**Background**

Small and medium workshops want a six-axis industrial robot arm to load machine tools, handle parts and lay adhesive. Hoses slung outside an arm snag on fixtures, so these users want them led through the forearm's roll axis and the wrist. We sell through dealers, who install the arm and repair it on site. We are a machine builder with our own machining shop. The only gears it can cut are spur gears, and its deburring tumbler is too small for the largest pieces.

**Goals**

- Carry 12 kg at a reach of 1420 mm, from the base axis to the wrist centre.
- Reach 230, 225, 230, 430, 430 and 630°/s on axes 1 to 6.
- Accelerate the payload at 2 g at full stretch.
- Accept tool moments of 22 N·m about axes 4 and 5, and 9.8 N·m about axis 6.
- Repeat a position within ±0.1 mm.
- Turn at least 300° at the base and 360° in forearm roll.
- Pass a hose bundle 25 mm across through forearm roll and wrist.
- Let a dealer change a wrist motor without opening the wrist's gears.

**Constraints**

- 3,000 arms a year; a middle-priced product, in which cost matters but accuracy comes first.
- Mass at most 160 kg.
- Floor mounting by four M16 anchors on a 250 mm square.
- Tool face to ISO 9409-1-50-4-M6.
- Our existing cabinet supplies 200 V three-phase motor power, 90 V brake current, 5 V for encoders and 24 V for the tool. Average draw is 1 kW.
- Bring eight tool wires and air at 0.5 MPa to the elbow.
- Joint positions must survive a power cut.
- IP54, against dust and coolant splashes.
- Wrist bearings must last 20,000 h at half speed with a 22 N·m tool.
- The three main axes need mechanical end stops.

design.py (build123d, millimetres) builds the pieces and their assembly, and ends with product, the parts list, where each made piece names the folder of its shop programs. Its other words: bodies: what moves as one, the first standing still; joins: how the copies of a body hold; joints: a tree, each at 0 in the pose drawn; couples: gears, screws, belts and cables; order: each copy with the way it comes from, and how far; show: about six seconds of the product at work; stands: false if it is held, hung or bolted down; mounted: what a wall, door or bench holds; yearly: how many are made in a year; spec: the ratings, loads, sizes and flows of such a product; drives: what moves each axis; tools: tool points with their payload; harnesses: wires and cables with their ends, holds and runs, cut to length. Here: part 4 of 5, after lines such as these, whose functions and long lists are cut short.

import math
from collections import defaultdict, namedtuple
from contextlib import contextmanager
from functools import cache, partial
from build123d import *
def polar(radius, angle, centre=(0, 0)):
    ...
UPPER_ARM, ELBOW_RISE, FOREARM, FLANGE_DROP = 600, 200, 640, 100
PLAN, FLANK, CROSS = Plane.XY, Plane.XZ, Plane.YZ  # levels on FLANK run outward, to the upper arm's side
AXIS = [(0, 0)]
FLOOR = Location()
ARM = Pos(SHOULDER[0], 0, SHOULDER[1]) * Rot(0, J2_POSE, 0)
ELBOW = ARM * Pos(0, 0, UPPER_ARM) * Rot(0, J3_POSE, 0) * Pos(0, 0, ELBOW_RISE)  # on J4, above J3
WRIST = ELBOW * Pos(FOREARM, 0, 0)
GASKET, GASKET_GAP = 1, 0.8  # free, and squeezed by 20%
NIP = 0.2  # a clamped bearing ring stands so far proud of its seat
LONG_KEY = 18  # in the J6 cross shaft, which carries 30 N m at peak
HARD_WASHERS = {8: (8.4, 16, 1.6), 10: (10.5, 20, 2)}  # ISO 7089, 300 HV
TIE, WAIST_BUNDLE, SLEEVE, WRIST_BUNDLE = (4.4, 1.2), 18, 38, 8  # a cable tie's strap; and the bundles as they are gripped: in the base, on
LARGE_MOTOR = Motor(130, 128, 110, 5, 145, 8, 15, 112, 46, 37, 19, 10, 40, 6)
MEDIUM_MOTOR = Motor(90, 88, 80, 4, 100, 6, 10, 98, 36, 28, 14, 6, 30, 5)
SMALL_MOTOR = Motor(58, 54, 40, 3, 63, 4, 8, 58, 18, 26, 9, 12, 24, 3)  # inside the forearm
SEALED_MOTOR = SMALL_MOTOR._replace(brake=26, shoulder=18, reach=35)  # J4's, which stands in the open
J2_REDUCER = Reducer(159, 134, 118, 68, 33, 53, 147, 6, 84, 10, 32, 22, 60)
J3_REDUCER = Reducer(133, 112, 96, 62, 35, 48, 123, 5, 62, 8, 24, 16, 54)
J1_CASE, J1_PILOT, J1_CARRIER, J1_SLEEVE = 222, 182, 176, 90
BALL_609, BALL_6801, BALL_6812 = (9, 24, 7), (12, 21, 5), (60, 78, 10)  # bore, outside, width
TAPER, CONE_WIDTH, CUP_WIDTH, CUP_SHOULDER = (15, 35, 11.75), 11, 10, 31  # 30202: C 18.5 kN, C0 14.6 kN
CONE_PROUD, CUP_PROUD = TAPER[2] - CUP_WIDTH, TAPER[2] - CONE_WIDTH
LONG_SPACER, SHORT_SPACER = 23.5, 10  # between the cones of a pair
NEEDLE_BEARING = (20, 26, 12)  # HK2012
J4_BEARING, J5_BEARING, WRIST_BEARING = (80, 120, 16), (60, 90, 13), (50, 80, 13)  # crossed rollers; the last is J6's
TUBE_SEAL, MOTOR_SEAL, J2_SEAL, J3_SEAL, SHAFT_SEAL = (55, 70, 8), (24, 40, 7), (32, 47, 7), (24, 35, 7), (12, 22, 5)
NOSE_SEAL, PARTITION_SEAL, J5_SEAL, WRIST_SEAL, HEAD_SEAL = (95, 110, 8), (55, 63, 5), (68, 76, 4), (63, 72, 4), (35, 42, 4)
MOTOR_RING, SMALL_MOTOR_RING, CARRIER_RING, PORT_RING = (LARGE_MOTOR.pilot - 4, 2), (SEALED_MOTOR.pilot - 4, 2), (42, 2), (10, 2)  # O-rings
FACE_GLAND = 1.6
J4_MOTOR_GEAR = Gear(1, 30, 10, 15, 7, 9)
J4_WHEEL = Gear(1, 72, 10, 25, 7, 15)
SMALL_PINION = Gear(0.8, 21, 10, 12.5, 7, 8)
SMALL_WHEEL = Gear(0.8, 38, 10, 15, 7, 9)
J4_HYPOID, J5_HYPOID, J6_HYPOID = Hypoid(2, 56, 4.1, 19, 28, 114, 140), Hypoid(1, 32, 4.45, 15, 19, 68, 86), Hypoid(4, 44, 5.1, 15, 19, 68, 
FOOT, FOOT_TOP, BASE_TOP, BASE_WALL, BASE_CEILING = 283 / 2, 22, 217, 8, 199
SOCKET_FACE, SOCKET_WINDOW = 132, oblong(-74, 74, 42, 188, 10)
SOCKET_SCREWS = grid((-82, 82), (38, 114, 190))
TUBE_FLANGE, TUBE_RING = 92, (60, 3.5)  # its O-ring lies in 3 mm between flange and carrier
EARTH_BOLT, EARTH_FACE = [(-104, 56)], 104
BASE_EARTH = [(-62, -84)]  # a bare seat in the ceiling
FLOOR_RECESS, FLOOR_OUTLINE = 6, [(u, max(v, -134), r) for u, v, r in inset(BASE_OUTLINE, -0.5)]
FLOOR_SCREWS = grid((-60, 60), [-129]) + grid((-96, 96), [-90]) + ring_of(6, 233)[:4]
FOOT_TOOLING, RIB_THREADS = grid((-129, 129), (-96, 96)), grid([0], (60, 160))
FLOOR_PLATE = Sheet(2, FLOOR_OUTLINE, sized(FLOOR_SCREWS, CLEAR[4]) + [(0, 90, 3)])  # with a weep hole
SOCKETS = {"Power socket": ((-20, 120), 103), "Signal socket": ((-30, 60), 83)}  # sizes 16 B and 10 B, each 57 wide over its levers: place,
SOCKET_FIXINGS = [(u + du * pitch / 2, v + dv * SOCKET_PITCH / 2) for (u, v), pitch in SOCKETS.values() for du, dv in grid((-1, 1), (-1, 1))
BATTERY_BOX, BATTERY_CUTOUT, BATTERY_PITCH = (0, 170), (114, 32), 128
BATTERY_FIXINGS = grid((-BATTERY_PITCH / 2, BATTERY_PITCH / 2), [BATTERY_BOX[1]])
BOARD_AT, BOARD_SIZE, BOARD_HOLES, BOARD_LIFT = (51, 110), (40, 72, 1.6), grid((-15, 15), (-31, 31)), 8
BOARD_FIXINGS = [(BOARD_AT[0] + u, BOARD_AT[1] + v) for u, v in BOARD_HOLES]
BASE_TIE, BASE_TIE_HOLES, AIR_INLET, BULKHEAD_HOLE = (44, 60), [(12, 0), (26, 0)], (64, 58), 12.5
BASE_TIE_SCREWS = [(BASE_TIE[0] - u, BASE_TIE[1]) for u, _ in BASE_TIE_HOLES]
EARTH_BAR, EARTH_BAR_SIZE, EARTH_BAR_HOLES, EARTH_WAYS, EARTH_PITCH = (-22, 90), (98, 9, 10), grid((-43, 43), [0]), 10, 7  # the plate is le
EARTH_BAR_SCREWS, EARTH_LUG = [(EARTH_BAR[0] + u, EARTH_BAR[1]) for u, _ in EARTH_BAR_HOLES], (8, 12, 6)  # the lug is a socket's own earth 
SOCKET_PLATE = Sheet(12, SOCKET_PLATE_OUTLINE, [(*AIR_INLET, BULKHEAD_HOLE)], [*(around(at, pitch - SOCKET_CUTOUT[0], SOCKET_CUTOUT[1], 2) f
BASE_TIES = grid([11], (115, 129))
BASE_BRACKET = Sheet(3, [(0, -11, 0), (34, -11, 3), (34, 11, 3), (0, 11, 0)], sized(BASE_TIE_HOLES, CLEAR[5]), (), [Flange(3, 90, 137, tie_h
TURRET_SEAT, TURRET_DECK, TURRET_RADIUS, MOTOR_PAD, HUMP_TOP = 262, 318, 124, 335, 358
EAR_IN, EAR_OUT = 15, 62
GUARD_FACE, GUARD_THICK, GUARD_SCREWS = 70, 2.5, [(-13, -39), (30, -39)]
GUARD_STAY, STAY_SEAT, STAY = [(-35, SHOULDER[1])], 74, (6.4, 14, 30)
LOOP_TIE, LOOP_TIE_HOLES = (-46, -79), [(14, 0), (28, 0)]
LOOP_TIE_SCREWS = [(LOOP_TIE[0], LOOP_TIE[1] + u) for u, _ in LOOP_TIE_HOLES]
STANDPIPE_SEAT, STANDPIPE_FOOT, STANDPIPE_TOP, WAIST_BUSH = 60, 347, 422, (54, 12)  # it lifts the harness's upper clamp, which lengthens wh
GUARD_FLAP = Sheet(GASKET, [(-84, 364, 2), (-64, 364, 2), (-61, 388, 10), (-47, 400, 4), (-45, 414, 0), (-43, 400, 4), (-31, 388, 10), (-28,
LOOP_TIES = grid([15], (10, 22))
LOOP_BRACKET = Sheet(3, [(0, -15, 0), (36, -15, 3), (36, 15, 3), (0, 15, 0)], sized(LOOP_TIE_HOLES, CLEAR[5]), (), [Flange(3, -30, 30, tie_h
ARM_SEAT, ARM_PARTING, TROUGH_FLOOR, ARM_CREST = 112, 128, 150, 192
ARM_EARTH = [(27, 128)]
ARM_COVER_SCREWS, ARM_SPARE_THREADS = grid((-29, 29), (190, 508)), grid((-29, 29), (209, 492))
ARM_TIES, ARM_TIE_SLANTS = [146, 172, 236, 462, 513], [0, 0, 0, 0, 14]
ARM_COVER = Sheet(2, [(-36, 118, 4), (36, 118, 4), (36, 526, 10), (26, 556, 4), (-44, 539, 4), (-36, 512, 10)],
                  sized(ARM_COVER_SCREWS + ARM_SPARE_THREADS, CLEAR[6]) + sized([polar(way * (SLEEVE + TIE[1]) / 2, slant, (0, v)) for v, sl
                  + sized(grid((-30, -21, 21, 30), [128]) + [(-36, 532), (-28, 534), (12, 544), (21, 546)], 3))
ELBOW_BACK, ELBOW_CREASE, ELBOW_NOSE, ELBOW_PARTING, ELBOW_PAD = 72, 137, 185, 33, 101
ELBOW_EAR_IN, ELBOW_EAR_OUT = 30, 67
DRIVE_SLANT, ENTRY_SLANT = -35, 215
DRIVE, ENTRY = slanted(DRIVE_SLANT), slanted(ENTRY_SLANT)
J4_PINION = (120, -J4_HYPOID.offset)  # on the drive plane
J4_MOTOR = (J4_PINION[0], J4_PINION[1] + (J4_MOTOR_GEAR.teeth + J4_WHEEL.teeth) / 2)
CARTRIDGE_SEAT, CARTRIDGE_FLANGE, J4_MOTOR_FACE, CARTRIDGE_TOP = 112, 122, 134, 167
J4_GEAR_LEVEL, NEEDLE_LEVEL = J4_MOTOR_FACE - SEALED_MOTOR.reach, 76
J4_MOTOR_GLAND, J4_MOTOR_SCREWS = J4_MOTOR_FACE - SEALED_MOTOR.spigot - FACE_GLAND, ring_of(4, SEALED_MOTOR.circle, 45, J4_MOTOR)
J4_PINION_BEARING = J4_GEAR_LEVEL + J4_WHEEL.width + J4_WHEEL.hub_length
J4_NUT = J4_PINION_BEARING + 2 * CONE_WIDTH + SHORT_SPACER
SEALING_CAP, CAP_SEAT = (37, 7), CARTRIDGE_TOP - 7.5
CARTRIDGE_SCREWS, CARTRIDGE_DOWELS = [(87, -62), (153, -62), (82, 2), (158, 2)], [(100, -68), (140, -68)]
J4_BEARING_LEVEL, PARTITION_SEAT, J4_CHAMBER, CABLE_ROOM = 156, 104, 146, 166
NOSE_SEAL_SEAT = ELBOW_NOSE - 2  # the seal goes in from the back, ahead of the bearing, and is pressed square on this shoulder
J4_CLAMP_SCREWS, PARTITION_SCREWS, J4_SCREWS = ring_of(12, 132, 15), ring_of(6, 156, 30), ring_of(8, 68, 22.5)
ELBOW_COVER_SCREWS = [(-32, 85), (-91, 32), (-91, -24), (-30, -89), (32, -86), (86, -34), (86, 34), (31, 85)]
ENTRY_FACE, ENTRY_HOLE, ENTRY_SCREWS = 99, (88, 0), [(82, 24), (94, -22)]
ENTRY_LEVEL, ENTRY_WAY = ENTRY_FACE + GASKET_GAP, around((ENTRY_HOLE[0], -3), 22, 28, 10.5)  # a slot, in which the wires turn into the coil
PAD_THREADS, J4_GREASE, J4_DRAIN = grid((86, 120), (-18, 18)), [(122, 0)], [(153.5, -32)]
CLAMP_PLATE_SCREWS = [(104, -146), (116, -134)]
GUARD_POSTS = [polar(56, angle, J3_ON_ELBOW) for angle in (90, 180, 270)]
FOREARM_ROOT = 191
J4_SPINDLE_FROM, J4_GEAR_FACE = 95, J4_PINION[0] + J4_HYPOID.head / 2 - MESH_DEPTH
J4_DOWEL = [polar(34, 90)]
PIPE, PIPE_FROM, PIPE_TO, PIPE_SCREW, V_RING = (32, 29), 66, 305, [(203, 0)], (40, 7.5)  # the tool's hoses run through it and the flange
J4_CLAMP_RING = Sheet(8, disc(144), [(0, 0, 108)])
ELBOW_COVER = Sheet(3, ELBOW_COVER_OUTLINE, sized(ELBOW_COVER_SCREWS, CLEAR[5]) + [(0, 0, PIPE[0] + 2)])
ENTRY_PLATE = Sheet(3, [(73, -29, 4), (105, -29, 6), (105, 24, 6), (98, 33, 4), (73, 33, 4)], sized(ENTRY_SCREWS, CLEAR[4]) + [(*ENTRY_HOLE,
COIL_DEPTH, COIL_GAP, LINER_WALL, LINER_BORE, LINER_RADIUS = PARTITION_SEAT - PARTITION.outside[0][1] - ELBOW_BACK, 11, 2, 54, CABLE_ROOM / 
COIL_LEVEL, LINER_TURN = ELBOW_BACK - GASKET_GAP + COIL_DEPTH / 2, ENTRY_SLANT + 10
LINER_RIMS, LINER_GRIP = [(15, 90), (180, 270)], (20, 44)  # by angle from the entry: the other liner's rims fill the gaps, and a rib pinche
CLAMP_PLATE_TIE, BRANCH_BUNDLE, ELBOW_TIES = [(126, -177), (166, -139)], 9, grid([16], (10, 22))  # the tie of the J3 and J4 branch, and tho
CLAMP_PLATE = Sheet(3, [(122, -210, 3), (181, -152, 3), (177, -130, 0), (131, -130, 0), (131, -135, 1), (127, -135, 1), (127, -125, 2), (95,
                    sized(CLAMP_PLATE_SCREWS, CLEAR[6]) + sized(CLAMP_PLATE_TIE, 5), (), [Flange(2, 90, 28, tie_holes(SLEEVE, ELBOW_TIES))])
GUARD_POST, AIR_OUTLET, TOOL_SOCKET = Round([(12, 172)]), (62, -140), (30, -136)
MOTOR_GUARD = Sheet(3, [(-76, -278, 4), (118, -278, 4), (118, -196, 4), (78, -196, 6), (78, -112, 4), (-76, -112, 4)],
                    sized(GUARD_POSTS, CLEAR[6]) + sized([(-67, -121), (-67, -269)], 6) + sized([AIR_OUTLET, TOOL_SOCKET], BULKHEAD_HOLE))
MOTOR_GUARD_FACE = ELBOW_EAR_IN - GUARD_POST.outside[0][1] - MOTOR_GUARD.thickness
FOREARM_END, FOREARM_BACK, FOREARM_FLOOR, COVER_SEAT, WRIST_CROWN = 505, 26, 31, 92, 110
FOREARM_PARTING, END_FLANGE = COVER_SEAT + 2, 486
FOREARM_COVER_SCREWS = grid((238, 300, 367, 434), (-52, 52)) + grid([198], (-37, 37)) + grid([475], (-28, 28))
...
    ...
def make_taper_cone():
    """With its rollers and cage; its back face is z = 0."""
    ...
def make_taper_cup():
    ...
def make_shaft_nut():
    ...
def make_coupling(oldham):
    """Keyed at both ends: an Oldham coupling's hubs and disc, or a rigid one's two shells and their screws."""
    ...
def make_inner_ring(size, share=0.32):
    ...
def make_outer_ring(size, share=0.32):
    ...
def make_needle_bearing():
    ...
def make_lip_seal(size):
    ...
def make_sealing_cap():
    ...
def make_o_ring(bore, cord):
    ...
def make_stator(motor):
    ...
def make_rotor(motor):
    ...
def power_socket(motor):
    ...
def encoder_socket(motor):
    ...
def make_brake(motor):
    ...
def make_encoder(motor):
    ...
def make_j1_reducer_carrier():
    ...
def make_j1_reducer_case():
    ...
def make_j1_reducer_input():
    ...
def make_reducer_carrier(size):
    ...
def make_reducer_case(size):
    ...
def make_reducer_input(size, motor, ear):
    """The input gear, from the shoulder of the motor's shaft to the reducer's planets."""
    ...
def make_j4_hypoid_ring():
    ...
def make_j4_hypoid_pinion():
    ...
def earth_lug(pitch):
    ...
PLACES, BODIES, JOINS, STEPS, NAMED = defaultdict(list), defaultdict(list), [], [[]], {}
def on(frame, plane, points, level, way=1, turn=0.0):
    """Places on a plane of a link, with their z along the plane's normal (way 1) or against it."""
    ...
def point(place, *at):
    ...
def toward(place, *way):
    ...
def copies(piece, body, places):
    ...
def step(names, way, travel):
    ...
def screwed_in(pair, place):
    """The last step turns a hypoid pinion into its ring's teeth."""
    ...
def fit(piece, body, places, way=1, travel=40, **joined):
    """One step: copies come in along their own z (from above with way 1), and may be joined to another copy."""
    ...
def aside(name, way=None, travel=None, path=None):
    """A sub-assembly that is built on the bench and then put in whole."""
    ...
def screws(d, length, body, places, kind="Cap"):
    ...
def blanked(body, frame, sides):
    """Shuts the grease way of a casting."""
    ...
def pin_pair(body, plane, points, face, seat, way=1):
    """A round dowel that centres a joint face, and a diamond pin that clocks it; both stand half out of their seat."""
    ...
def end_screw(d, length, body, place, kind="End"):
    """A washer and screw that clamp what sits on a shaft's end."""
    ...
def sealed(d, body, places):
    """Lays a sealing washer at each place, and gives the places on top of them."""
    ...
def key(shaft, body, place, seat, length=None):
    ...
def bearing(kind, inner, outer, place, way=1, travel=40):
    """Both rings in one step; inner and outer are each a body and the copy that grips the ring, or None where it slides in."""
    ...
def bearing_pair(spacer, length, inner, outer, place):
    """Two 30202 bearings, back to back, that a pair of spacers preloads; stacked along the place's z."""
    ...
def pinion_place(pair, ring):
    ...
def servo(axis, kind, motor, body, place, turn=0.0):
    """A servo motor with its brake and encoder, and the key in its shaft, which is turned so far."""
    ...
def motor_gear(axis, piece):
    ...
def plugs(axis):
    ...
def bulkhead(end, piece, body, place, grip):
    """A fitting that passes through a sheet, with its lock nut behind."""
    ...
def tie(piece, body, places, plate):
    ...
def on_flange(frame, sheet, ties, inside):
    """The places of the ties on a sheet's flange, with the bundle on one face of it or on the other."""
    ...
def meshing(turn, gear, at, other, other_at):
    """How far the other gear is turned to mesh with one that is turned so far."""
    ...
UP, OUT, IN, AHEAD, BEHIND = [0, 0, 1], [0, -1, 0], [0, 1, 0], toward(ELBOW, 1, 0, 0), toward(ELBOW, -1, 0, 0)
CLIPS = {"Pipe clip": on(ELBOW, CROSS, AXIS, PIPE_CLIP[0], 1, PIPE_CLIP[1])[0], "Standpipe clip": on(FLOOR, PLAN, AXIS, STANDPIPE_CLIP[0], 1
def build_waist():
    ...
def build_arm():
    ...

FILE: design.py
def build_roll():
    fit("Nose seal", "elbow", on(ELBOW, CROSS, AXIS, NOSE_SEAL_SEAT, -1), travel=120, press="Elbow housing-1")
    bearing("J4 bearing", ("forearm", "J4 spindle-1"), ("elbow", "Elbow housing-1"), on(ELBOW, CROSS, AXIS, J4_BEARING_LEVEL)[0], -1, 110)
    fit("J4 clamp ring", "elbow", on(ELBOW, CROSS, AXIS, J4_BEARING_LEVEL, -1), travel=100)
    screws(5, 20, "elbow", on(ELBOW, CROSS, J4_CLAMP_SCREWS, J4_BEARING_LEVEL - J4_CLAMP_RING.thickness, -1))
    fit("J4 spindle", "forearm", on(ELBOW, CROSS, AXIS, J4_SPINDLE_FROM), travel=100)
    fit("Dowel 6x16", "forearm", on(ELBOW, CROSS, J4_DOWEL, FOREARM_ROOT - 8), press="J4 spindle-1")
    fit("J4 shim", "forearm", on(ELBOW, CROSS, AXIS, J4_BEARING_LEVEL, -1), travel=100)
    ring = on(ELBOW, CROSS, AXIS, J4_GEAR_FACE, -1, 180 + DRIVE_SLANT)
    fit("J4 hypoid ring", "forearm", ring, travel=100)
    fit("Forearm", "forearm", [ELBOW], (1, 0, 0))
    screws(6, 65, "forearm", on(ELBOW, CROSS, J4_SCREWS, J4_BEARING_LEVEL - J4_RING_WEB, -1))
    fit("Partition gasket", "elbow", on(ELBOW, CROSS, AXIS, PARTITION_SEAT, -1))
    fit("Partition", "elbow", on(ELBOW, CROSS, AXIS, PARTITION_SEAT - GASKET_GAP, -1))
    screws(4, 12, "elbow", on(ELBOW, CROSS, PARTITION_SCREWS, PARTITION_SEAT - GASKET_GAP - 4, -1), "Button")
    fit("Partition seal", "elbow", on(ELBOW, CROSS, AXIS, PARTITION_SEAT - GASKET_GAP - 2 - PARTITION_SEAL[2]), -1, press="Partition-1")
    fit("Needle bearing", "elbow", on(ELBOW, DRIVE, [J4_PINION], NEEDLE_LEVEL), press="Elbow housing-1")
    fit("Circlip 26", "elbow", on(ELBOW, DRIVE, [J4_PINION], NEEDLE_LEVEL + NEEDLE_BEARING[2]), snap="Elbow housing-1")
    pin_pair("elbow", DRIVE, CARTRIDGE_DOWELS, CARTRIDGE_SEAT, "Elbow housing-1")
    pinion, axis = pinion_place(J4_HYPOID, ring[0]), on(ELBOW, DRIVE, [J4_PINION], 0)[0]
    with aside("J4 pinion", toward(axis), 70):
        key(J4_WHEEL.bore, "J4 pinion", pinion * Pos(0, 0, -J4_GEAR_LEVEL - 8.5), fit("J4 hypoid pinion", "J4 pinion", [pinion]))
        fit("J4 gear", "J4 pinion", [pinion * Pos(0, 0, -J4_GEAR_LEVEL) * Rot(180, 0, 0)], travel=60)
    screwed_in(J4_HYPOID, pinion)
    with aside("J4 cartridge", toward(axis), 60):
        fit("J4 cartridge", "elbow", on(ELBOW, DRIVE, AXIS, 0))
        bearing_pair("Short", SHORT_SPACER, ("J4 pinion", "J4 hypoid pinion-1"), ("elbow", "J4 cartridge-1"), axis * Pos(0, 0, J4_PINION_BEARING))
    fit("Shaft nut", "J4 pinion", [axis * Pos(0, 0, J4_NUT)])
    fit("Cup nut", "elbow", [axis * Pos(0, 0, J4_NUT - CONE_PROUD)])
    fit("Sealing cap", "elbow", [axis * Pos(0, 0, CAP_SEAT)], press="J4 cartridge-1")
    screws(5, 20, "elbow", on(ELBOW, DRIVE, CARTRIDGE_SCREWS, CARTRIDGE_FLANGE - 1))
    screws(8, 10, "elbow", sealed(8, "elbow", on(ELBOW, DRIVE, J4_DRAIN, CARTRIDGE_FLANGE - 1)), "Button")
    fit("J4 motor O-ring", "elbow", on(ELBOW, DRIVE, [J4_MOTOR], J4_MOTOR_GLAND + FACE_GLAND / 2))
    with aside("J4 motor", toward(axis), 50):
        servo("J4", "Sealed", SEALED_MOTOR, "elbow", on(ELBOW, DRIVE, [J4_MOTOR], J4_MOTOR_FACE, 1, -90)[0], meshing(-90, J4_WHEEL, J4_PINION, J4_MOTOR_GEAR, J4_MOTOR) + 90)
        motor_gear("J4", "J4 motor gear")
    screws(4, 16, "elbow", on(ELBOW, DRIVE, J4_MOTOR_SCREWS, J4_MOTOR_FACE + SEALED_MOTOR.flange))
    fit("Blanking screw", "elbow", on(ELBOW, PLAN, J4_GREASE, ELBOW_PAD))


def wrist_motor(axis, motor, face, turn, coupling):
    """A motor on its bracket, with its coupling; gives the bracket."""
    bracket = fit("Motor bracket", "forearm", [ELBOW * Pos(face, *motor)])
    servo(axis, "Small", SMALL_MOTOR, "forearm", on(ELBOW, CROSS, [motor], face, -1, 180)[0], 180 - turn)
    screws(4, 16, "forearm", on(ELBOW * Pos(face, *motor), CROSS, SMALL_MOTOR_SCREWS, -SMALL_MOTOR.flange, -1))
    fit(coupling, f"{axis} rotor", on(ELBOW, CROSS, [motor], face + SMALL_MOTOR.shoulder + NIP, 1, turn), clamp=NAMED[axis]["rotor"])
    JOINS.append([f"{coupling}-1", f"{axis} drive shaft-1", "clamp"])
    return bracket


def bracket_dowels(motor, face, bracket):
    pin_pair("forearm", FLANK, under_bracket(BRACKET_DOWELS, motor, face), bracket_seat(motor), bracket, -1)


def bracket_screws(motor, face, length):
    screws(5, length, "forearm", on(ELBOW, FLANK, under_bracket(BRACKET_SCREWS, motor, face), FOREARM_BACK + 1, -1), "Button")


def wrist_shaft(axis, motor, face, turn, size):
    """A drive shaft with its seal, bearing and pinion, from the forearm's end."""
    body, name = f"{axis} rotor", f"{axis} drive shaft"
    line, tail = on(ELBOW, CROSS, [motor], 0, 1, turn)[0], face + SMALL_MOTOR.reach + SHAFT_GAP[face]
    fit("Shaft seal", "forearm", [line * Pos(0, 0, SHAFT_SEAL_SEAT)], press="Forearm-1")
    with aside(name, AHEAD, FOREARM_END - tail + 5):
        shaft, (rear, front) = fit(name, body, [line * Pos(0, 0, tail)]), shaft_keys(size).values()
        key(SMALL_MOTOR.shaft, body, line * Pos(0, 0, tail + rear), shaft)
        bearing("Bearing 609", (body, shaft), ("forearm", "Forearm-1"), line * Pos(0, 0, SHAFT_BEARING))
        key(SMALL_PINION.bore, body, line * Pos(0, 0, tail + front), shaft)
    fit("Circlip 24", "forearm", [line * Pos(0, 0, SHAFT_BEARING + BALL_609[2])], snap="Forearm-1")
    end = line * Pos(0, 0, SHAFT_BEARING + BALL_609[2] + PINION_LENGTH)
    NAMED[f"{axis} spur pinion"] = fit("Wrist pinion", body, [end * Rot(180, 0, 0)], -1)
    end_screw(3, 8, body, end)


def build_wrist_drives():
    j5, j6 = ((motor, face, meshing(turn, SMALL_WHEEL, pinion, SMALL_PINION, motor)) for (motor, face), pinion, turn in zip(BRACKETS, WRIST_PINIONS, (90, -90)))
    # The J6 shaft is pressed in while the motor bay is empty, so that a sleeve can back the 6801's inner ring through the shaft's way. Its motor then slides onto the tail.
    bearing("Bearing 6801", ("J6 rotor", "J6 drive shaft-1"), ("forearm", "Forearm-1"), on(ELBOW, CROSS, [J6_MOTOR], REAR_BEARING)[0])
    wrist_shaft("J6", *j6, J6_SHAFT)
    with aside("J6 motor", path=[toward(ELBOW, -SHAFT_TAIL, 0, 0), toward(ELBOW, 0, -100, 0)]):
        bracket = wrist_motor("J6", *j6, "Oldham coupling")
    bracket_screws(J6_MOTOR, J6_MOTOR_FACE, 20)  # left slack until the dowels, pressed in from the forearm's back, have set the bracket
    bracket_dowels(J6_MOTOR, J6_MOTOR_FACE, bracket)
    with aside("J5 motor", OUT, 100):
        bracket_dowels(J5_MOTOR, J5_MOTOR_FACE, wrist_motor("J5", *j5, "Split coupling"))
    bracket_screws(J5_MOTOR, J5_MOTOR_FACE, 16)
    wrist_shaft("J5", *j5, J5_SHAFT)  # the long shaft's tail is carried by its motor


def build_wrist():
    pin_pair("forearm", CROSS, WRIST_DOWELS, FOREARM_END, "Forearm-1")
    across = on(WRIST, FLANK, AXIS, 0)[0]
    rings = across * Pos(0, 0, J5_TEETH), across * Pos(0, 0, J6_TEETH) * Rot(180, 0, 0)
    with aside("wrist", AHEAD, 40):
        fit("Wrist housing", "forearm", [WRIST])
        bearing("J5 bearing", ("head", "J5 hub-1"), ("forearm", "Wrist housing-1"), across * Pos(0, 0, J5_BEARING_LEVEL), -1, 60)
        with aside("J5 clamp ring", IN, 60):
            fit("J5 clamp ring", "forearm", [across * Pos(0, 0, J5_CLAMP_FROM)])
            fit("J5 seal", "forearm", [across * Pos(0, 0, J5_SEAL_SEAT)], press="J5 clamp ring-1")
        screws(4, 12, "forearm", on(WRIST, FLANK, J5_CLAMP_SCREWS, J5_CLAMP_FROM + 4, -1))
        with aside("J5 hub", IN, 80):
            fit("J5 hub", "head", [across * Pos(0, 0, J5_HUB_FROM)])
            fit("Dowel 4x32", "head", on(WRIST, FLANK, J5_DOWEL, HEAD_FACE - 7), press="J5 hub-1")
            seats = ("J6 cross shaft", "J6 bevel pinion-1"), ("head", "J5 hub-1")
            bearing("Bearing 30202", *seats, across * Pos(0, 0, CROSS_BEARING), -1)
            cross_shaft = fit("J6 bevel pinion", "J6 cross shaft", [across], -1, 60)
            fit("Short inner spacer", "J6 cross shaft", [across * Pos(0, 0, CROSS_BEARING + CONE_WIDTH)], travel=50)
            bearing("Bearing 30202", *seats, across * Pos(0, 0, CROSS_SHIM) * Rot(180, 0, 0), -1)
            fit("Cross shaft shim", "J6 cross shaft", [across * Pos(0, 0, CROSS_SHIM)])
            key(TAPER[0], "J6 cross shaft", across * Pos(0, 0, CROSS_SHAFT_KEY), cross_shaft, LONG_KEY)
        fit("J5 shim", "head", [across * Pos(0, 0, J5_GEAR_LEVEL)], travel=60)
        fit("J5 hypoid ring", "head", [rings[0]], travel=60)
        for axis, pair, ring in zip(("J5", "J6"), (J5_HYPOID, J6_HYPOID), rings):
            pinion, body = pinion_place(pair, ring), f"{axis} pinion"
            with aside(body, BEHIND, 130):
                shaft = fit(f"{axis} hypoid pinion", body, [pinion])
                bearing_pair("Long", LONG_SPACER, (body, shaft), ("forearm", "Wrist housing-1"), pinion * Pos(0, 0, PINION_COLLAR) * Rot(180, 0, 0))
                fit("Shaft nut", body, [pinion * Pos(0, 0, PINION_NUT) * Rot(180, 0, 0)])
                key(SMALL_WHEEL.bore, body, pinion * Pos(0, 0, WRIST_GEAR + 8.5), shaft)
            screwed_in(pair, pinion)
            fit("Cup nut", "forearm", [pinion * Pos(0, 0, PINION_NUT + CONE_PROUD) * Rot(180, 0, 0)])
            NAMED[f"{axis} wheel"] = fit("Wrist gear", body, [pinion * Pos(0, 0, WRIST_GEAR)], -1)
            end_screw(3, 8, body, pinion * Pos(0, 0, WRIST_GEAR) * Rot(180, 0, 0))
    screws(5, 30, "forearm", on(ELBOW, CROSS, WRIST_SCREWS_OUT, END_FLANGE, -1))
    screws(6, 25, "forearm", on(WRIST, CROSS, WRIST_SCREWS_IN, WRIST_FLANGE))
    with aside("head", IN, 60):
        fit("Wrist head", "head", [WRIST])
        fit("Head seal", "head", on(WRIST, PLAN, AXIS, -5, -1), travel=60, press="Wrist head-1")
        blanked("head", WRIST, HEAD_SIDES)
    screws(4, 35, "head", on(WRIST, FLANK, J5_SCREWS, J5_GEAR_LEVEL + J5_RING_WEB))
    with aside("flange", toward(WRIST, 0, 0, -1), 70):
        fit("J6 housing", "head", on(WRIST, PLAN, AXIS, J6_HOUSING_FROM))
        bearing("Wrist bearing", ("flange", "Tool flange-1"), ("head", "J6 housing-1"), WRIST * Pos(0, 0, J6_BEARING_LEVEL))
        fit("Wrist seal", "head", on(WRIST, PLAN, AXIS, J6_HOUSING_FROM + 1), -1, press="J6 housing-1")
        screws(5, 6, "head", sealed(5, "head", on(WRIST * Pos(0, 0, J6_HOUSING_FROM), CROSS, J6_DRAIN, J6_DRAIN_SEAT, -1)), "Button")
        fit("Tool flange", "flange", on(WRIST, PLAN, AXIS, -FLANGE_DROP), -1, 100)
        fit("J6 shim", "flange", on(WRIST, PLAN, AXIS, J6_BEARING_TOP), travel=60)
        fit("J6 bevel ring", "flange", on(WRIST, PLAN, AXIS, 0, -1), -1, 60)
        screws(4, 30, "flange", on(WRIST, PLAN, J6_SCREWS, BEVEL_WEB))
    screws(4, 12, "head", on(WRIST, PLAN, J6_HOUSING_SCREWS, J6_HOUSING_FROM + 29, -1))
    fit("J6 hypoid ring", "J6 cross shaft", [rings[1]], -1, 60)
    end_screw(6, 16, "J6 cross shaft", across * Pos(0, 0, CROSS_SHAFT_END), "Thrust")
    fit("Wrist gasket", "forearm", [across * Pos(0, 0, WRIST_SEAT)])
    fit("Wrist cover", "forearm", [WRIST], (0, -1, 0))
    screws(4, 12, "forearm", on(WRIST, FLANK, WRIST_COVER_SCREWS, WRIST_SCREW_SEAT))
    screws(5, 6, "forearm", sealed(5, "forearm", on(WRIST, FLANK, WRIST_PLUGS, WRIST_COVER_TOP - 1)), "Button")
    gauge = sealed(10, "forearm", on(WRIST, FLANK, OIL_PLUG, WRIST_COVER_TOP - 1))
    step(copies("Oil plug", "forearm", gauge) + copies("Oil window", "forearm", gauge), OUT, 10)


PLATE_LEVEL = SOCKET_FACE + GASKET_GAP
PLATE_FACE = PLATE_LEVEL + SOCKET_PLATE.thickness
PANEL = PLATE_FACE + GASKET_GAP
EARTH_BAR_FACE = PLATE_LEVEL - TOOTHED_WASHER[2] - EARTH_BAR_SIZE[2]

def build_wiring_and_covers():
    fit("Standpipe", "turret", on(FLOOR, PLAN, AXIS, STANDPIPE_FOOT), press="Turret-1")
    fit("Standpipe clip", "turret", [CLIPS["Standpipe clip"]], travel=50, clamp="Standpipe-1")
    fit("Waist bush", "turret", on(FLOOR, PLAN, AXIS, STANDPIPE_TOP - WAIST_BUSH[1]), press="Standpipe-1")
    fit("Loop tie bracket", "turret", on(FLOOR, PLAN, [LOOP_TIE], HUMP_TOP, 1, 90))
    screws(5, 10, "turret", on(FLOOR, PLAN, LOOP_TIE_SCREWS, HUMP_TOP + LOOP_BRACKET.thickness))
    for name, body, place in (("base earth", "base", on(FLOOR, PLAN, BASE_EARTH, BASE_CEILING + 2, -1)[0]), ("arm earth", "upper arm", on(ARM, FLANK, ARM_EARTH, TROUGH_FLOOR - 0.5, 1, 125)[0])):
        fit("Toothed washer", body, [place], travel=5)
        NAMED[name] = {"on": screws(5, 8, body, [place * Pos(0, 0, TOOTHED_WASHER[2] + 1)], "Button"), "place": place * Pos(0, 0, TOOTHED_WASHER[2])}
    fit("Clamp plate", "elbow", on(ELBOW, FLANK, AXIS, ELBOW_EAR_OUT))
    screws(6, 12, "elbow", on(ELBOW, FLANK, CLAMP_PLATE_SCREWS, ELBOW_EAR_OUT + CLAMP_PLATE.thickness))
    fit("Entry gasket", "elbow", on(ELBOW, ENTRY, AXIS, ENTRY_FACE))
    with aside("entry plate", toward(ELBOW * ENTRY.location), 12):
        fit("Entry plate", "elbow", on(ELBOW, ENTRY, AXIS, ENTRY_LEVEL))
        fit("Grommet", "elbow", on(ELBOW, ENTRY, [ENTRY_HOLE], ENTRY_LEVEL), snap="Entry plate-1")
    screws(4, 10, "elbow", on(ELBOW, ENTRY, ENTRY_SCREWS, ENTRY_LEVEL + ENTRY_PLATE.thickness), "Button")
    fit("Coil liner", "elbow", on(ELBOW, CROSS, AXIS, COIL_LEVEL, 1, LINER_TURN), -1)
    fit("Socket gasket", "base", on(FLOOR, FLANK, AXIS, SOCKET_FACE))
    with aside("socket plate", OUT, 170):
        fit("Socket plate", "base", on(FLOOR, FLANK, AXIS, PLATE_LEVEL))
        fit("Panel gasket", "base", on(FLOOR, FLANK, AXIS, PLATE_FACE))
        for name, (at, _) in SOCKETS.items():
            fit(name, "base", on(FLOOR, FLANK, [at], PANEL))
        fit("Battery box", "base", on(FLOOR, FLANK, [BATTERY_BOX], PANEL))
        screws(4, 10, "base", on(FLOOR, FLANK, SOCKET_FIXINGS + BATTERY_FIXINGS, PANEL + 4), "Button")
        inlet = sealed(BULKHEAD_THREAD, "base", on(FLOOR, FLANK, [AIR_INLET], PLATE_FACE, 1, 30))[0]
        bulkhead("air inlet", "Air fitting", "base", inlet, SOCKET_PLATE.thickness + SEALING_WASHERS[BULKHEAD_THREAD][2])
        fit("Base tie bracket", "base", on(FLOOR, FLANK, [BASE_TIE], PLATE_LEVEL, -1, 180))
        screws(5, 8, "base", on(FLOOR, FLANK, BASE_TIE_SCREWS, PLATE_LEVEL - BASE_BRACKET.thickness, -1), "Button")
        fit("Toothed washer", "base", on(FLOOR, FLANK, EARTH_BAR_SCREWS, PLATE_LEVEL, -1), travel=5)
        fit("Earth bar", "base", on(FLOOR, FLANK, [EARTH_BAR], PLATE_LEVEL - TOOTHED_WASHER[2], -1))
        screws(5, 16, "base", on(FLOOR, FLANK, EARTH_BAR_SCREWS, EARTH_BAR_FACE, -1), "Button")
        fit("Standoff", "base", on(FLOOR, FLANK, BOARD_FIXINGS, PLATE_LEVEL, -1))
        fit("Battery board", "base", on(FLOOR, FLANK, [BOARD_AT], PLATE_LEVEL - BOARD_LIFT, -1, 180))
        screws(3, 6, "base", on(FLOOR, FLANK, BOARD_FIXINGS, PLATE_LEVEL - BOARD_LIFT - BOARD_SIZE[2], -1), "Button")
    screws(5, 20, "base", on(FLOOR, FLANK, SOCKET_SCREWS, PLATE_FACE))
    fit("Floor gasket", "base", on(FLOOR, PLAN, AXIS, FLOOR_RECESS - GASKET), -1)
    fit("Floor plate", "base", on(FLOOR, PLAN, AXIS, FLOOR_RECESS - GASKET_GAP - FLOOR_PLATE.thickness), -1)
    screws(4, 10, "base", on(FLOOR, PLAN, FLOOR_SCREWS, FLOOR_RECESS - GASKET_GAP - FLOOR_PLATE.thickness, -1), "Button")
    box = on(FLOOR, FLANK, [BATTERY_BOX], PANEL)[0]
    fit("Cell", "base", on(box, PLAN, CELLS[::2], BATTERY_MOUTH - CELL[1]) + on(box, PLAN, CELLS[1::2], BATTERY_MOUTH, -1), travel=55)
    fit("Battery lid", "base", on(box, PLAN, AXIS, BATTERY_MOUTH))
    screws(3, 10, "base", on(box, PLAN, LID_SCREWS, BATTERY_MOUTH + 3), "Button")
    fit("Blanking screw", "base", on(FLOOR, FLANK, RIB_THREADS, -135, -1))
    for way in (1, -1):
        screws(8, 12, "base", on(FLOOR, CROSS, EARTH_BOLT, way * EARTH_FACE, way))
    for axis in ("J1", "J2", "J3", "J4"):
        plugs(axis)
    fit("Arm cable cover", "upper arm", on(ARM, FLANK, AXIS, ARM_CREST))
    screws(6, 12, "upper arm", on(ARM, FLANK, ARM_COVER_SCREWS, ARM_CREST + ARM_COVER.thickness))
    (u0, v0), (u1, v1) = CLAMP_PLATE_TIE
    tie("Arm cable tie", "upper arm", [on(ARM, FLANK, [(0, v)], ARM_CREST + ARM_COVER.thickness, 1, slant)[0] for v, slant in zip(ARM_TIES, ARM_TIE_SLANTS)], "Arm cable cover-1")
    tie("Elbow cable tie", "elbow", on(ELBOW, FLANK, [((u0 + u1) / 2, (v0 + v1) / 2)], ELBOW_EAR_OUT + CLAMP_PLATE.thickness, 1, math.degrees(math.atan2(v1 - v0, u1 - u0))), "Clamp plate-1")
    for piece, body, plate, *flange in (("Base cable tie", "base", "Base tie bracket", BASE_BRACKET, BASE_TIES, True), ("Loop cable tie", "turret", "Loop tie bracket", LOOP_BRACKET, LOOP_TIES, True),
                                        ("Loop cable tie", "elbow", "Clamp plate", CLAMP_PLATE, ELBOW_TIES, False)):
        tie(piece, body, on_flange(PLACES[plate][0], *flange), f"{plate}-1")
    with aside("turret guard", UP, 160):
        fit("Turret guard", "turret", on(FLOOR, FLANK, AXIS, GUARD_FACE))
        fit("Guard flap", "turret", on(FLOOR, FLANK, AXIS, GUARD_FACE - GUARD_FLAP.thickness), -1, glue="Turret guard-1")
    screws(5, 10, "turret", on(FLOOR, PLAN, GUARD_SCREWS, HUMP_TOP + GUARD_THICK))
    fit("Guard stay", "turret", on(FLOOR, CROSS, GUARD_STAY, STAY_SEAT - STAY[2]), (1, 0, 0))
    screws(6, 40, "turret", on(FLOOR, CROSS, GUARD_STAY, STAY_SEAT - STAY[2] - GUARD_THICK, -1))
    fit("Stud", "elbow", on(ELBOW, FLANK, GUARD_POSTS, ELBOW_EAR_IN - 10, -1))
    fit("Guard post", "elbow", on(ELBOW, FLANK, GUARD_POSTS, ELBOW_EAR_IN, -1), travel=180)
    with aside("motor guard", IN, 80):
        fit("Motor guard", "elbow", on(ELBOW, FLANK, AXIS, MOTOR_GUARD_FACE))
        for end, piece, at in (("air outlet", "Air fitting", AIR_OUTLET), ("tool", "Tool socket", TOOL_SOCKET)):
            bulkhead(end, piece, "elbow", on(ELBOW, FLANK, [at], MOTOR_GUARD_FACE, -1)[0], MOTOR_GUARD.thickness)
    screws(6, 12, "elbow", on(ELBOW, FLANK, GUARD_POSTS, MOTOR_GUARD_FACE, -1))
    fit("J4 pipe", "forearm", on(ELBOW, CROSS, AXIS, PIPE_FROM), -1, PIPE_TO - PIPE_FROM)  # after the wrist's plugs have passed its seat
    fit("Pipe screw", "forearm", on(ELBOW, FLANK, PIPE_SCREW, -PIPE[1] / 2 - 12, -1))
    fit("Pipe clip", "forearm", [CLIPS["Pipe clip"]], -1, clamp="J4 pipe-1")
    fit("Coil liner", "elbow", on(ELBOW, CROSS, AXIS, COIL_LEVEL, -1, LINER_TURN))
    fit("V-ring", "forearm", on(ELBOW, CROSS, AXIS, ELBOW_BACK - GASKET_GAP + V_RING[1], -1), press="J4 pipe-1")
    fit("Elbow gasket", "elbow", on(ELBOW, CROSS, AXIS, ELBOW_BACK - GASKET), -1)
    fit("Elbow cover", "elbow", on(ELBOW, CROSS, AXIS, ELBOW_BACK - GASKET_GAP - ELBOW_COVER.thickness), -1)
    screws(5, 12, "elbow", on(ELBOW, CROSS, ELBOW_COVER_SCREWS, ELBOW_BACK - GASKET_GAP - ELBOW_COVER.thickness, -1), "Button")
    fit("Forearm gasket", "forearm", on(ELBOW, FLANK, AXIS, COVER_SEAT))
    fit("Forearm cover", "forearm", [ELBOW], (0, -1, 0))
    screws(4, 12, "forearm", on(ELBOW, FLANK, FOREARM_COVER_SCREWS, COVER_SCREW_SEAT))


build_waist()
build_arm()
build_roll()
build_wrist_drives()
build_wrist()
build_wiring_and_covers()


# ================================================================ wiring
# All rails come from the controller's cabinet, whose stop button opens the drives' contactor and drops the brakes.
#   200 V three-phase, one amplifier for each motor, each with its earth: J1 and J2 11 A, and 24 at peak, by the power socket's 40 A pins;
#     J3 6 A, and 10 at peak, and J4 to J6 2.2 A, and 5 at peak, by its 10 A pins
#   90 V DC, one output for each brake, by the power socket: 0.3 A at most
#   5 V DC and a serial pair in one screened cable for each encoder, by the signal socket: 0.15 A; each screen has a pin at both ends
#   6 V from four cells, fused at 200 mA on the battery board, in a screened lead to each encoder's turn counter: 0.15 mA
#   24 V DC, three inputs and three outputs for the tool, by the signal socket, screened from housing to housing: 0.7 A; and 0.5 MPa of air in a 6 mm hose
#   Earth comes in by the power socket's own contact, which makes first and breaks last, and goes to a bar on the bare socket plate. From there it goes to the
#     signal socket's shell, to a bare seat in the base and in the upper arm, and to each motor, whose flanges earth turret, elbow and forearm
TOOL_WIRES = [("+24V", "red", 0.7), ("0V tool", "black", 0.7), ("RI1", "white", 0.01), ("RI2", "brown", 0.01), ("RI3", "green", 0.01), ("RO1", "yellow", 0.2), ("RO2", "grey", 0.2), ("RO3", "blue", 0.2)]
MOTOR_WIRES = {"J1": ("2.5 mm2", 11), "J2": ("2.5 mm2", 11), "J3": ("1 mm2", 6), "J4": ("AWG22", 2.2), "J5": ("AWG22", 2.2), "J6": ("AWG22", 2.2)}
POWER_PINS, MAIN_PINS, EARTH_PINS = iter(range(1, 37)), iter(range(1, 7)), iter(range(1, EARTH_WAYS + 1))
SLEEVED = "grey sleeve 37"  # loose cloth round a bundle of 14 mm, padded with foam under its ties, and laid as if it were full
ARM_LINE = 1 - ARM_CREST + SLEEVE / 2


def mouth(place, at, out):
    return {"at": point(place, *at), "out": toward(place, *out)}


def motor_ends(axis):
    drive = NAMED[axis]
    place, motor = drive["place"], drive["motor"]
    if motor is SMALL_MOTOR:
        return {f"{axis} {name}": {"on": drive["stator"], "by": plug, **mouth(place, (motor.body / 2 + 5, v, SMALL_SOCKET), (0, 0, 1)), "row": toward(place, 0, 1, 0), "fitted_in_place": True,
                                   "keyed": "by marker sleeves, and by length: from the tie on the pipe, J5's leads end short of J6's sockets"}
                for name, plug, (v, _) in zip(("power", "encoder"), ("Micro-Fit 2x3", "Micro-Fit 2x4"), SMALL_PLUGS)}
    plug = ({"by": "M12 power 6", **mouth(place * power_socket(motor), (0, 0, ENCODER_PLUG), UP)} if motor is SEALED_MOTOR else
            {"by": "M23 6", **mouth(place * power_socket(motor), (POWER_PLUG[1], 0, POWER_PLUG[0]), (1, 0, 0)), "fitted_in_place": True})
    return {f"{axis} power": {"on": drive["brake"], "drawn": drive["power plug"], **plug, "keyed": "coded insert"},
            f"{axis} encoder": {"on": drive["encoder"], "drawn": drive["encoder plug"], "by": "M12 8", **mouth(place * encoder_socket(motor), (0, 0, ENCODER_PLUG), UP), "keyed": "coded insert"}}


def source(net, amps=0):
    """The next free terminal in the base for a wire of this net."""
    return f"earth bar.{next(EARTH_PINS)}" if net == "PE" else f"main pins.{next(MAIN_PINS)}" if amps > 10 else f"power socket.{next(POWER_PINS)}"


def motor_wires(axis):
    size, amps = MOTOR_WIRES[axis]
    power = [(f"{axis} U", size, "red", amps), (f"{axis} V", size, "white", amps), (f"{axis} W", size, "black", amps), ("PE", size, "green-yellow", 0),
             (f"{axis} brake+", "AWG22", "orange", 0.3), (f"{axis} brake-", "AWG22", "grey", 0.3)]
    return [[net, source(net, current), f"{axis} power.{pin + 1}", f"{wire} flex PTFE {colour}", current] for pin, (net, wire, colour, current) in enumerate(power)]


def encoder_cables(k, axis):
    cores = [("+5V", 1, "red", 0.15), ("0V", 2, "black", 0.15), (f"{axis} data+", 5, "white", 0.02), (f"{axis} data-", 6, "green", 0.02), (f"{axis} screen", 7, "grey", 0)]
    return [{"kind": "5x0.14 screened PTFE torsion robot cable", "d": 3.2, "from": "signal socket", "to": f"{axis} encoder",
             "cores": [[net, str(5 * k + n + 1), str(pin), colour, amps] for n, (net, pin, colour, amps) in enumerate(cores)]},
            {"kind": "2x0.14 screened PTFE torsion robot cable", "d": 2.1, "from": "back-up", "to": f"{axis} encoder",  # its screen is crimped with the 0 V core
             "cores": [[f"BAT{k + 1}", str(2 * k + 1), "3", "brown", 0.001], ["0V", str(2 * k + 2), "4", "blue", 0.001]]}]


def hold(frame, at, along, **by):
    return {**by, "at": point(frame, *at), "along": toward(frame, *along)}


def clipped(clip, pipe, **when):
    return hold(CLIPS[clip], (pipe / 2 + CLIP_REACH, 0, 0), (0, *polar(1, CLIP_SLANT)), by=f"{clip}-1", **when)


def led(frame, *points):
    return [point(frame, *at) for at in points]


def covered(cover, *via):
    return {"via": list(via), "cover": cover}


def socket_end(piece, pins, amps, beside=0):
    u, v = SOCKETS[piece][0]
    return {"on": "Socket plate-1", "drawn": f"{piece}-1", "by": f"heavy-duty {pins}", "amps": amps, "keyed": "coding pins", **mouth(FLOOR, (u + beside, SOCKET_DEPTH - PANEL, v), IN)}


def earth_end(piece):
    (u, v), pitch = SOCKETS[piece]
    return {"on": f"{piece}-1", "by": "ferrule", **mouth(FLOOR, (u + earth_lug(pitch), SOCKET_DEPTH + EARTH_LUG[2] - PANEL, v), IN)}


def tied(piece, number, bundle, plate):
    """The hold of a tie on a flange."""
    return hold(PLACES[piece][number - 1], (0, 0, -plate.thickness - bundle / 2), IN, by=f"{piece}-{number}")


# Over J1 the cables run loose and greased, with no cover: a wide turn that rests on the coated floor plate, clear of the sockets' wires, then up the axis.
# They twist by 230 degrees a metre, which strains the thickest, 3.8 across, half as much as 180 does a robot cable of 10.
WAIST_TURN = [[32, 52, 54], [-5, 92, 42], [-62, 76, 30], [-94, 18, 32], [-74, -36, 60], [-30, -44, 112], [-6, -18, 170], [0, 0, 235]]
# At J4 the sleeved bundle winds like a clock spring, from 2.7 to 3.8 turns, between its greased liners.
COIL_RADIUS, COIL_START = LINER_RADIUS - LINER_WALL - WRIST_BUNDLE / 2, LINER_TURN + sum(LINER_GRIP) / 2
COIL = led(ELBOW, *[(COIL_LEVEL, *polar(COIL_RADIUS - 2.1 * k + 4 * math.sin(k * math.pi / 13), COIL_START + 45 * k)) for k in range(1, 26)])
ALONG_PIPE = led(ELBOW, *[(x, *polar(CABLE_WAY, angle)) for x, angle in ((94, 30), (106, 75), (124, 120), (150, 160), (185, 180), (210, 180))])
HARNESSES = [
    {"name": "Arm", "after": "@socket plate",
     "ends": {"main pins": socket_end("Power socket", 6, 40, -30), "power socket": socket_end("Power socket", 36, 10, 10), "signal socket": socket_end("Signal socket", 42, 10),
              "power earth": earth_end("Power socket"), "signal earth": earth_end("Signal socket"),
              "earth bar": {"on": "Earth bar-1", "by": "ferrule", **mouth(FLOOR, (EARTH_BAR[0], -EARTH_BAR_FACE, EARTH_BAR[1]), IN), "row": [1, 0, 0], "pitch": EARTH_PITCH},
              **{name: {"on": NAMED[name]["on"], "by": "ring M5", **mouth(NAMED[name]["place"], (0, 0, 0), (1, 0, 0)), "row": toward(NAMED[name]["place"])} for name in ("base earth", "arm earth")},
              **{name: {"on": NAMED[name]["on"], "by": "fitting", **mouth(NAMED[name]["place"], (0, 0, -BULKHEAD_SHANK), (0, 0, -1))} for name in ("air inlet", "air outlet")},
              "tool": {"on": "Motor guard-1", "drawn": NAMED["tool"]["on"], "by": "M12 8", "fitted_in_place": True, "keyed": "by its place", **mouth(NAMED["tool"]["place"], (0, 0, -BULKHEAD_SHANK), (0, 0, -1))},
              "back-up": {"board": "Battery board-1", "ref": "J2"}, "monitor": {"board": "Battery board-1", "ref": "J3"},
              **{name: end for axis in MOTOR_WIRES for name, end in motor_ends(axis).items()}},
     "holds": {"base fork": hold(FLOOR, (28, -48, 62), (0.5, 0.86, -0.1)),
               "earth fork": hold(FLOOR, (-18, -92, 88), (0.3, 0.95, -0.1)),
               **{f"base {k}": tied("Base cable tie", k, WAIST_BUNDLE, BASE_BRACKET) for k in (1, 2)},
               "waist": hold(FLOOR, (0, 0, STANDPIPE_TOP - 4.5), UP, by="Waist bush-1"),
               "standpipe": clipped("Standpipe clip", STANDPIPE_SEAT),
               "shoulder": hold(FLOOR, (62, 29, 360), (0.866, 0, -0.5)),
               "turret fork": hold(FLOOR, (-24, 0, 470), (-0.866, 0, 0.5)),
               **{name: tied("Loop cable tie", k + 1, SLEEVE, LOOP_BRACKET) for k, name in enumerate(("loop 1", "loop 2", "elbow 2", "elbow 1"))},
               **{f"arm {k + 1}": hold(ARM, (0, ARM_LINE, v), UP, by=f"Arm cable tie-{k + 1}") for k, v in enumerate(ARM_TIES) if k % 2 == 0},
               "elbow fork": hold(ELBOW, (160, -56, -110), (-0.1, 0.9, -0.45)),
               "plate": hold(ELBOW, (148, BRANCH_BUNDLE / 2 - ELBOW_EAR_OUT, -156), (0, 0, -1), by="Elbow cable tie-1"),
               "tool fork": hold(ELBOW, (128, 2, -140), (-0.75, 0.66, 0)),
               "J3 fork": hold(ELBOW, (140, 70, -160), IN),
               "sleeve end": hold(ELBOW * ENTRY.location, (*ENTRY_HOLE, ENTRY_LEVEL + 10), (0, 0, -1)),
               "entry": hold(ELBOW * ENTRY.location, (*ENTRY_HOLE, ENTRY_LEVEL + 1.5), (0, 0, -1), by="Grommet-1"),
               "coil": hold(ELBOW, (COIL_LEVEL, *polar(COIL_RADIUS, COIL_START)), (0, *polar(1, COIL_START + 90)), by="Coil liner-1"),
               "pipe": clipped("Pipe clip", PIPE[0], after="Pipe clip-1"),
               "forearm": hold(ELBOW, (222, -CABLE_WAY, 0), (1, 0, 0), tie="J4 pipe-1", after="J4 pipe-1"),
               "wrist fork": hold(ELBOW, (252, -34, -18), (0.5, -0.7, -0.5)),
               "J6 fork": hold(ELBOW, (335, -96, -20), (1, 0, 0))},
     "runs": [["main pins", 140, "base fork"], ["power socket", 120, "base fork"], ["signal socket", 110, "base fork"], ["back-up", 85, "base fork"], ["monitor", 100, "base fork"],
              ["earth bar", 27, "earth fork", 75, "base fork"], ["power earth", 61, "earth fork"], ["signal earth", 46, "earth fork"], ["base earth", 150, "earth fork"],
              ["air inlet", 98, [54, -88, 77], "base fork"], ["arm earth", 44, "arm 1"],
              ["base fork", 38, "base 1", 14, "base 2", 750, *WAIST_TURN, "waist"], covered("sleeve", "waist", 63, "turret fork"),
              covered("sleeve 11", "turret fork", 215, [-100, 50, 390], "J1 power"), covered("sleeve", "turret fork", 185, [-110, 60, 510], "J1 encoder"),
              covered("sleeve", "turret fork", 195, [-70, 22, 460], [-55, 32, 395], "standpipe", 68, "shoulder"), covered("sleeve", "shoulder", 120, "J2 power"),
              covered("sleeve", "shoulder", 195, [100, 70, 345], [130, 160, 345], "J2 encoder"),
              covered("sleeve 22", "turret fork", 224, [-75, 0, 465], [-70, -15, 410], [-48, -62, 384], "loop 1"),
              covered(SLEEVED, "loop 1", 12, "loop 2", 552, [-38, -165, 338], [12, -205, 312], [56, -210, 306], [100, -200, 325], [132, -188, 370], [145, -180, 440], "arm 1"),
              covered("sleeve 33", "arm 1", ARM_TIES[2] - ARM_TIES[0], "arm 3", ARM_TIES[4] - ARM_TIES[2], "arm 5"),
              covered(SLEEVED, "arm 5", 395, *led(ELBOW, (-27, -174, -214), (-22, -176, -174), (60, -176, -135), (150, -150, -105)), "elbow 1", 12, "elbow 2"),
              covered("grey sleeve", "elbow 2", 28, "elbow fork", 51, "plate", 155, *led(ELBOW, (142, -30, -180)), "J3 fork"), covered("grey sleeve", "elbow fork", 78, "tool fork"),
              ["tool fork", 155, "air outlet"], covered("sleeve", "tool fork", 170, "tool"),
              covered("sleeve", "J3 fork", 95, "J3 power"), covered("sleeve", "J3 fork", 100, "J3 encoder"),
              covered("sleeve", "J3 fork", 220, *led(ELBOW * DRIVE.location, (160, 30, 205), (155, -55, 210)), "J4 power"),
              covered("sleeve", "J3 fork", 235, *led(ELBOW * DRIVE.location, (162, 30, 210), (158, -58, 215)), "J4 encoder"),
              covered("grey sleeve 12", "tool fork", 235, *led(ELBOW, (95, 14, -134), (62, 0, -116), (56, -30, -96), (60, -68, -94), (74, -90, -94), (88, -101, -78)), "sleeve end"),
              ["sleeve end", 8.5, "entry"], covered("sleeve", "entry", 75, "coil", 970, *COIL, "pipe"), covered("ties", "pipe", 175, *ALONG_PIPE, "forearm", 42, "wrist fork"),
              ["wrist fork", 95, *led(ELBOW, (258, -64, -22), (250, -90, -6)), "J5 power"], ["wrist fork", 110, *led(ELBOW, (254, -64, -20), (244, -90, -4), (249, -96, 18)), "J5 encoder"],
              covered("ties", "wrist fork", 115, *led(ELBOW, (280, -70, -28)), "J6 fork"), ["J6 fork", 55, "J6 power"], ["J6 fork", 53, "J6 encoder"]],
     "wires": [*[wire for axis in MOTOR_WIRES for wire in motor_wires(axis)],
               *[["PE", source("PE"), f"{name} earth.1", f"{size} mm2 flex PTFE green-yellow"] for name, size in (("base", 2.5), ("arm", 2.5), ("signal", 2.5), ("power", 4))],
               ["BAT_LOW", "monitor.1", "signal socket.39", "AWG26 PTFE violet", 0.001], ["0V", "monitor.2", "signal socket.40", "AWG26 PTFE black", 0.001]],
     "cables": [*[cable for k, axis in enumerate(MOTOR_WIRES) for cable in encoder_cables(k, axis)],
                {"kind": "8x0.14 screened PTFE torsion robot cable", "d": 3.8, "from": "signal socket", "to": "tool",
                 "cores": [[net, str(31 + k), str(k + 1), colour, amps] for k, (net, colour, amps) in enumerate(TOOL_WIRES)]},
                {"kind": "PU hose 6x4", "d": 6, "from": "air inlet", "to": "air outlet"}]},
    {"name": "Cells", "after": "Battery board-1",
     "ends": {"holder": {"on": "Battery box-1", "by": "lead", **mouth(FLOOR, (44, BATTERY_DEPTH - PANEL, BATTERY_BOX[1] - 8), IN), "row": [1, 0, 0], "pitch": 2},
              "inlet": {"board": "Battery board-1", "ref": "J1"}},
     "runs": [covered("twisted", "holder", 70, "inlet")],
     "wires": [["CELLS", "holder.1", "inlet.1", "AWG24 red", 0.001], ["0V", "holder.2", "inlet.2", "AWG24 black", 0.001]]}]


def placed(name, piece):
    return [place * piece for place in PLACES[name]]


if __name__ == "__main__":
    assembly = Compound(children=[
        *placed("Base", make_base()),  # Base
        *placed("Cable tube", make_cable_tube()),  # Cable tube
        *placed("Tube bush", make_tube_bush()),  # Tube bush
        *placed("Tube O-ring", make_o_ring(*TUBE_RING)),  # Tube O-ring
        *placed("Diamond pin 6x16", make_diamond_pin(6, 16)),  # Diamond pin 6x16
        *placed("Dowel 6x16", make_dowel(6, 16)),  # Dowel 6x16
        *placed("Port O-ring", make_o_ring(*PORT_RING)),  # Port O-ring
        *placed("Blanking screw", make_set_screw(8, 10)),  # Blanking screw
        *placed("J1 reducer carrier", make_j1_reducer_carrier()),  # J1 reducer carrier
        *placed("J1 reducer case", make_j1_reducer_case()),  # J1 reducer case
        *placed("J1 reducer input", make_j1_reducer_input()),  # J1 reducer input
        *placed("J1 O-ring", make_o_ring(J1_PILOT - 2 * O_RING_GLAND, O_RING_CORD)),  # J1 O-ring
        *placed("Stop pin", make_stop_pin()),  # Stop pin
        *placed("J1 centre gear", make_j1_centre_gear()),  # J1 centre gear
        *placed("Bearing 6812 inner ring", make_inner_ring(BALL_6812)),  # Bearing 6812 inner ring
        *placed("Bearing 6812 outer ring", make_outer_ring(BALL_6812)),  # Bearing 6812 outer ring
        *placed("Turret", make_turret()),  # Turret
        *placed("Tube seal", make_lip_seal(TUBE_SEAL)),  # Tube seal
        *placed("Motor O-ring", make_o_ring(*MOTOR_RING)),  # Motor O-ring
        *placed("Large motor stator", make_stator(LARGE_MOTOR)),  # Large motor stator
        *placed("Large motor rotor", make_rotor(LARGE_MOTOR)),  # Large motor rotor
        *placed("Large motor brake", make_brake(LARGE_MOTOR)),  # Large motor brake
        *placed("Large motor encoder", make_encoder(LARGE_MOTOR)),  # Large motor encoder
        *placed("Large motor seal", make_lip_seal(MOTOR_SEAL)),  # Large motor seal
        *placed("Key 6x22", make_key(6, 22)),  # Key 6x22
        *placed("J1 pinion", make_j1_pinion()),  # J1 pinion
        *placed("End washer M6", make_washer(*END_WASHERS["End washer M6"])),  # End washer M6
        *placed("Sealing washer M8", make_washer(*SEALING_WASHERS[8])),  # Sealing washer M8
        *placed("Eye bolt", make_eye_bolt()),  # Eye bolt
        *placed("Carrier O-ring", make_o_ring(*CARRIER_RING)),  # Carrier O-ring
        *placed("Upper arm", make_upper_arm()),  # Upper arm
        *placed("J2 reducer case", make_reducer_case(J2_REDUCER)),  # J2 reducer case
        *placed("J2 reducer carrier", make_reducer_carrier(J2_REDUCER)),  # J2 reducer carrier
        *placed("J2 O-ring", make_o_ring(J2_REDUCER.case - 2 * O_RING_GLAND, O_RING_CORD)),  # J2 O-ring
        *placed("J3 reducer case", make_reducer_case(J3_REDUCER)),  # J3 reducer case
        *placed("J3 reducer carrier", make_reducer_carrier(J3_REDUCER)),  # J3 reducer carrier
        *placed("J3 O-ring", make_o_ring(J3_REDUCER.case - 2 * O_RING_GLAND, O_RING_CORD)),  # J3 O-ring
        *placed("Stop cap", make_stop_cap()),  # Stop cap
        *placed("Hard washer M10", make_washer(*HARD_WASHERS[10])),  # Hard washer M10
        *placed("J2 input seal", make_lip_seal(J2_SEAL)),  # J2 input seal
        *placed("J2 reducer input", make_reducer_input(J2_REDUCER, LARGE_MOTOR, EAR_OUT - EAR_IN)),  # J2 reducer input

        *placed("Sealing washer M6", make_washer(*SEALING_WASHERS[6])),  # Sealing washer M6
        *placed("Elbow housing", make_elbow_housing()),  # Elbow housing
        *placed("Hard washer M8", make_washer(*HARD_WASHERS[8])),  # Hard washer M8
        *placed("J3 input seal", make_lip_seal(J3_SEAL)),  # J3 input seal
        *placed("Medium motor stator", make_stator(MEDIUM_MOTOR)),  # Medium motor stator
        *placed("Medium motor rotor", make_rotor(MEDIUM_MOTOR)),  # Medium motor rotor
        *placed("Medium motor brake", make_brake(MEDIUM_MOTOR)),  # Medium motor brake
        *placed("Medium motor encoder", make_encoder(MEDIUM_MOTOR)),  # Medium motor encoder
        *placed("Key 5x16", make_key(5, 16)),  # Key 5x16
        *placed("J3 reducer input", make_reducer_input(J3_REDUCER, MEDIUM_MOTOR, ELBOW_EAR_OUT - ELBOW_EAR_IN)),  # J3 reducer input
        *placed("Sealing washer M5", make_washer(*SEALING_WASHERS[5])),  # Sealing washer M5
        *placed("J4 bearing inner ring", make_inner_ring(J4_BEARING, 0.42)),  # J4 bearing inner ring
        *placed("J4 bearing outer ring", make_outer_ring(J4_BEARING, 0.42)),  # J4 bearing outer ring
        *placed("J4 clamp ring", make_j4_clamp_ring()),  # J4 clamp ring
        *placed("Nose seal", make_lip_seal(NOSE_SEAL)),  # Nose seal
        *placed("J4 spindle", make_j4_spindle()),  # J4 spindle
        *placed("J4 shim", make_j4_shim()),  # J4 shim
        *placed("J4 hypoid ring", make_j4_hypoid_ring()),  # J4 hypoid ring
        *placed("Forearm", make_forearm()),  # Forearm
        *placed("Partition gasket", make_partition_gasket()),  # Partition gasket
        *placed("Partition", make_partition()),  # Partition
        *placed("Partition seal", make_lip_seal(PARTITION_SEAL)),  # Partition seal
        *placed("Needle bearing", make_needle_bearing()),  # Needle bearing
        *placed("Circlip 26", make_snap_ring(26)),  # Circlip 26
        *placed("Dowel 4x12", make_dowel(4, 12)),  # Dowel 4x12
        *placed("Diamond pin 4x12", make_diamond_pin(4, 12)),  # Diamond pin 4x12
        *placed("J4 hypoid pinion", make_j4_hypoid_pinion()),  # J4 hypoid pinion
        *placed("J4 gear", make_j4_gear()),  # J4 gear
        *placed("J4 cartridge", make_j4_cartridge()),  # J4 cartridge
        *placed("Bearing 30202 inner ring", make_taper_cone()),  # Bearing 30202 inner ring
        *placed("Bearing 30202 outer ring", make_taper_cup()),  # Bearing 30202 outer ring
        *placed("Short inner spacer", make_short_inner_spacer()),  # Short inner spacer
        *placed("Short outer spacer", make_short_outer_spacer()),  # Short outer spacer
        *placed("Cup nut", make_cup_nut()),  # Cup nut
        *placed("Shaft nut", make_shaft_nut()),  # Shaft nut
        *placed("Sealing cap", make_sealing_cap()),  # Sealing cap
        *placed("J4 motor O-ring", make_o_ring(*SMALL_MOTOR_RING)),  # J4 motor O-ring
        *placed("Sealed motor stator", make_stator(SEALED_MOTOR)),  # Sealed motor stator
        *placed("Sealed motor rotor", make_rotor(SEALED_MOTOR)),  # Sealed motor rotor
        *placed("Sealed motor brake", make_brake(SEALED_MOTOR)),  # Sealed motor brake
        *placed("Sealed motor encoder", make_encoder(SEALED_MOTOR)),  # Sealed motor encoder
        *placed("Key 3x10", make_key(3, 10)),  # Key 3x10
        *placed("J4 motor gear", make_j4_motor_gear()),  # J4 motor gear
        *placed("End washer M3", make_washer(*END_WASHERS["End washer M3"])),  # End washer M3
        *placed("Motor bracket", make_motor_bracket()),  # Motor bracket
        *placed("Small motor stator", make_stator(SMALL_MOTOR)),  # Small motor stator
        *placed("Small motor rotor", make_rotor(SMALL_MOTOR)),  # Small motor rotor
        *placed("Small motor brake", make_brake(SMALL_MOTOR)),  # Small motor brake
        *placed("Small motor encoder", make_encoder(SMALL_MOTOR)),  # Small motor encoder
        *placed("Split coupling", make_coupling(False)),  # Split coupling
        *placed("Shaft seal", make_lip_seal(SHAFT_SEAL)),  # Shaft seal
        *placed("J5 drive shaft", make_j5_drive_shaft()),  # J5 drive shaft
        *placed("Bearing 609 inner ring", make_inner_ring(BALL_609)),  # Bearing 609 inner ring
        *placed("Bearing 609 outer ring", make_outer_ring(BALL_609)),  # Bearing 609 outer ring
        *placed("Key 2x12", make_key(2, 12)),  # Key 2x12
        *placed("Circlip 24", make_circlip(24)),  # Circlip 24
        *placed("Wrist pinion", make_wrist_pinion()),  # Wrist pinion
        *placed("Oldham coupling", make_coupling(True)),  # Oldham coupling
        *placed("Bearing 6801 inner ring", make_inner_ring(BALL_6801)),  # Bearing 6801 inner ring
        *placed("Bearing 6801 outer ring", make_outer_ring(BALL_6801)),  # Bearing 6801 outer ring
        *placed("J6 drive shaft", make_j6_drive_shaft()),  # J6 drive shaft
        *placed("Wrist housing", make_wrist_housing()),  # Wrist housing
        *placed("Wrist bearing inner ring", make_inner_ring(WRIST_BEARING, 0.42)),  # Wrist bearing inner ring
        *placed("Wrist bearing outer ring", make_outer_ring(WRIST_BEARING, 0.42)),  # Wrist bearing outer ring
        *placed("J5 bearing inner ring", make_inner_ring(J5_BEARING, 0.42)),  # J5 bearing inner ring
        *placed("J5 bearing outer ring", make_outer_ring(J5_BEARING, 0.42)),  # J5 bearing outer ring
        *placed("J5 clamp ring", make_j5_clamp_ring()),  # J5 clamp ring
        *placed("J5 seal", make_lip_seal(J5_SEAL)),  # J5 seal
        *placed("Wrist seal", make_lip_seal(WRIST_SEAL)),  # Wrist seal
        *placed("J5 hub", make_j5_hub()),  # J5 hub
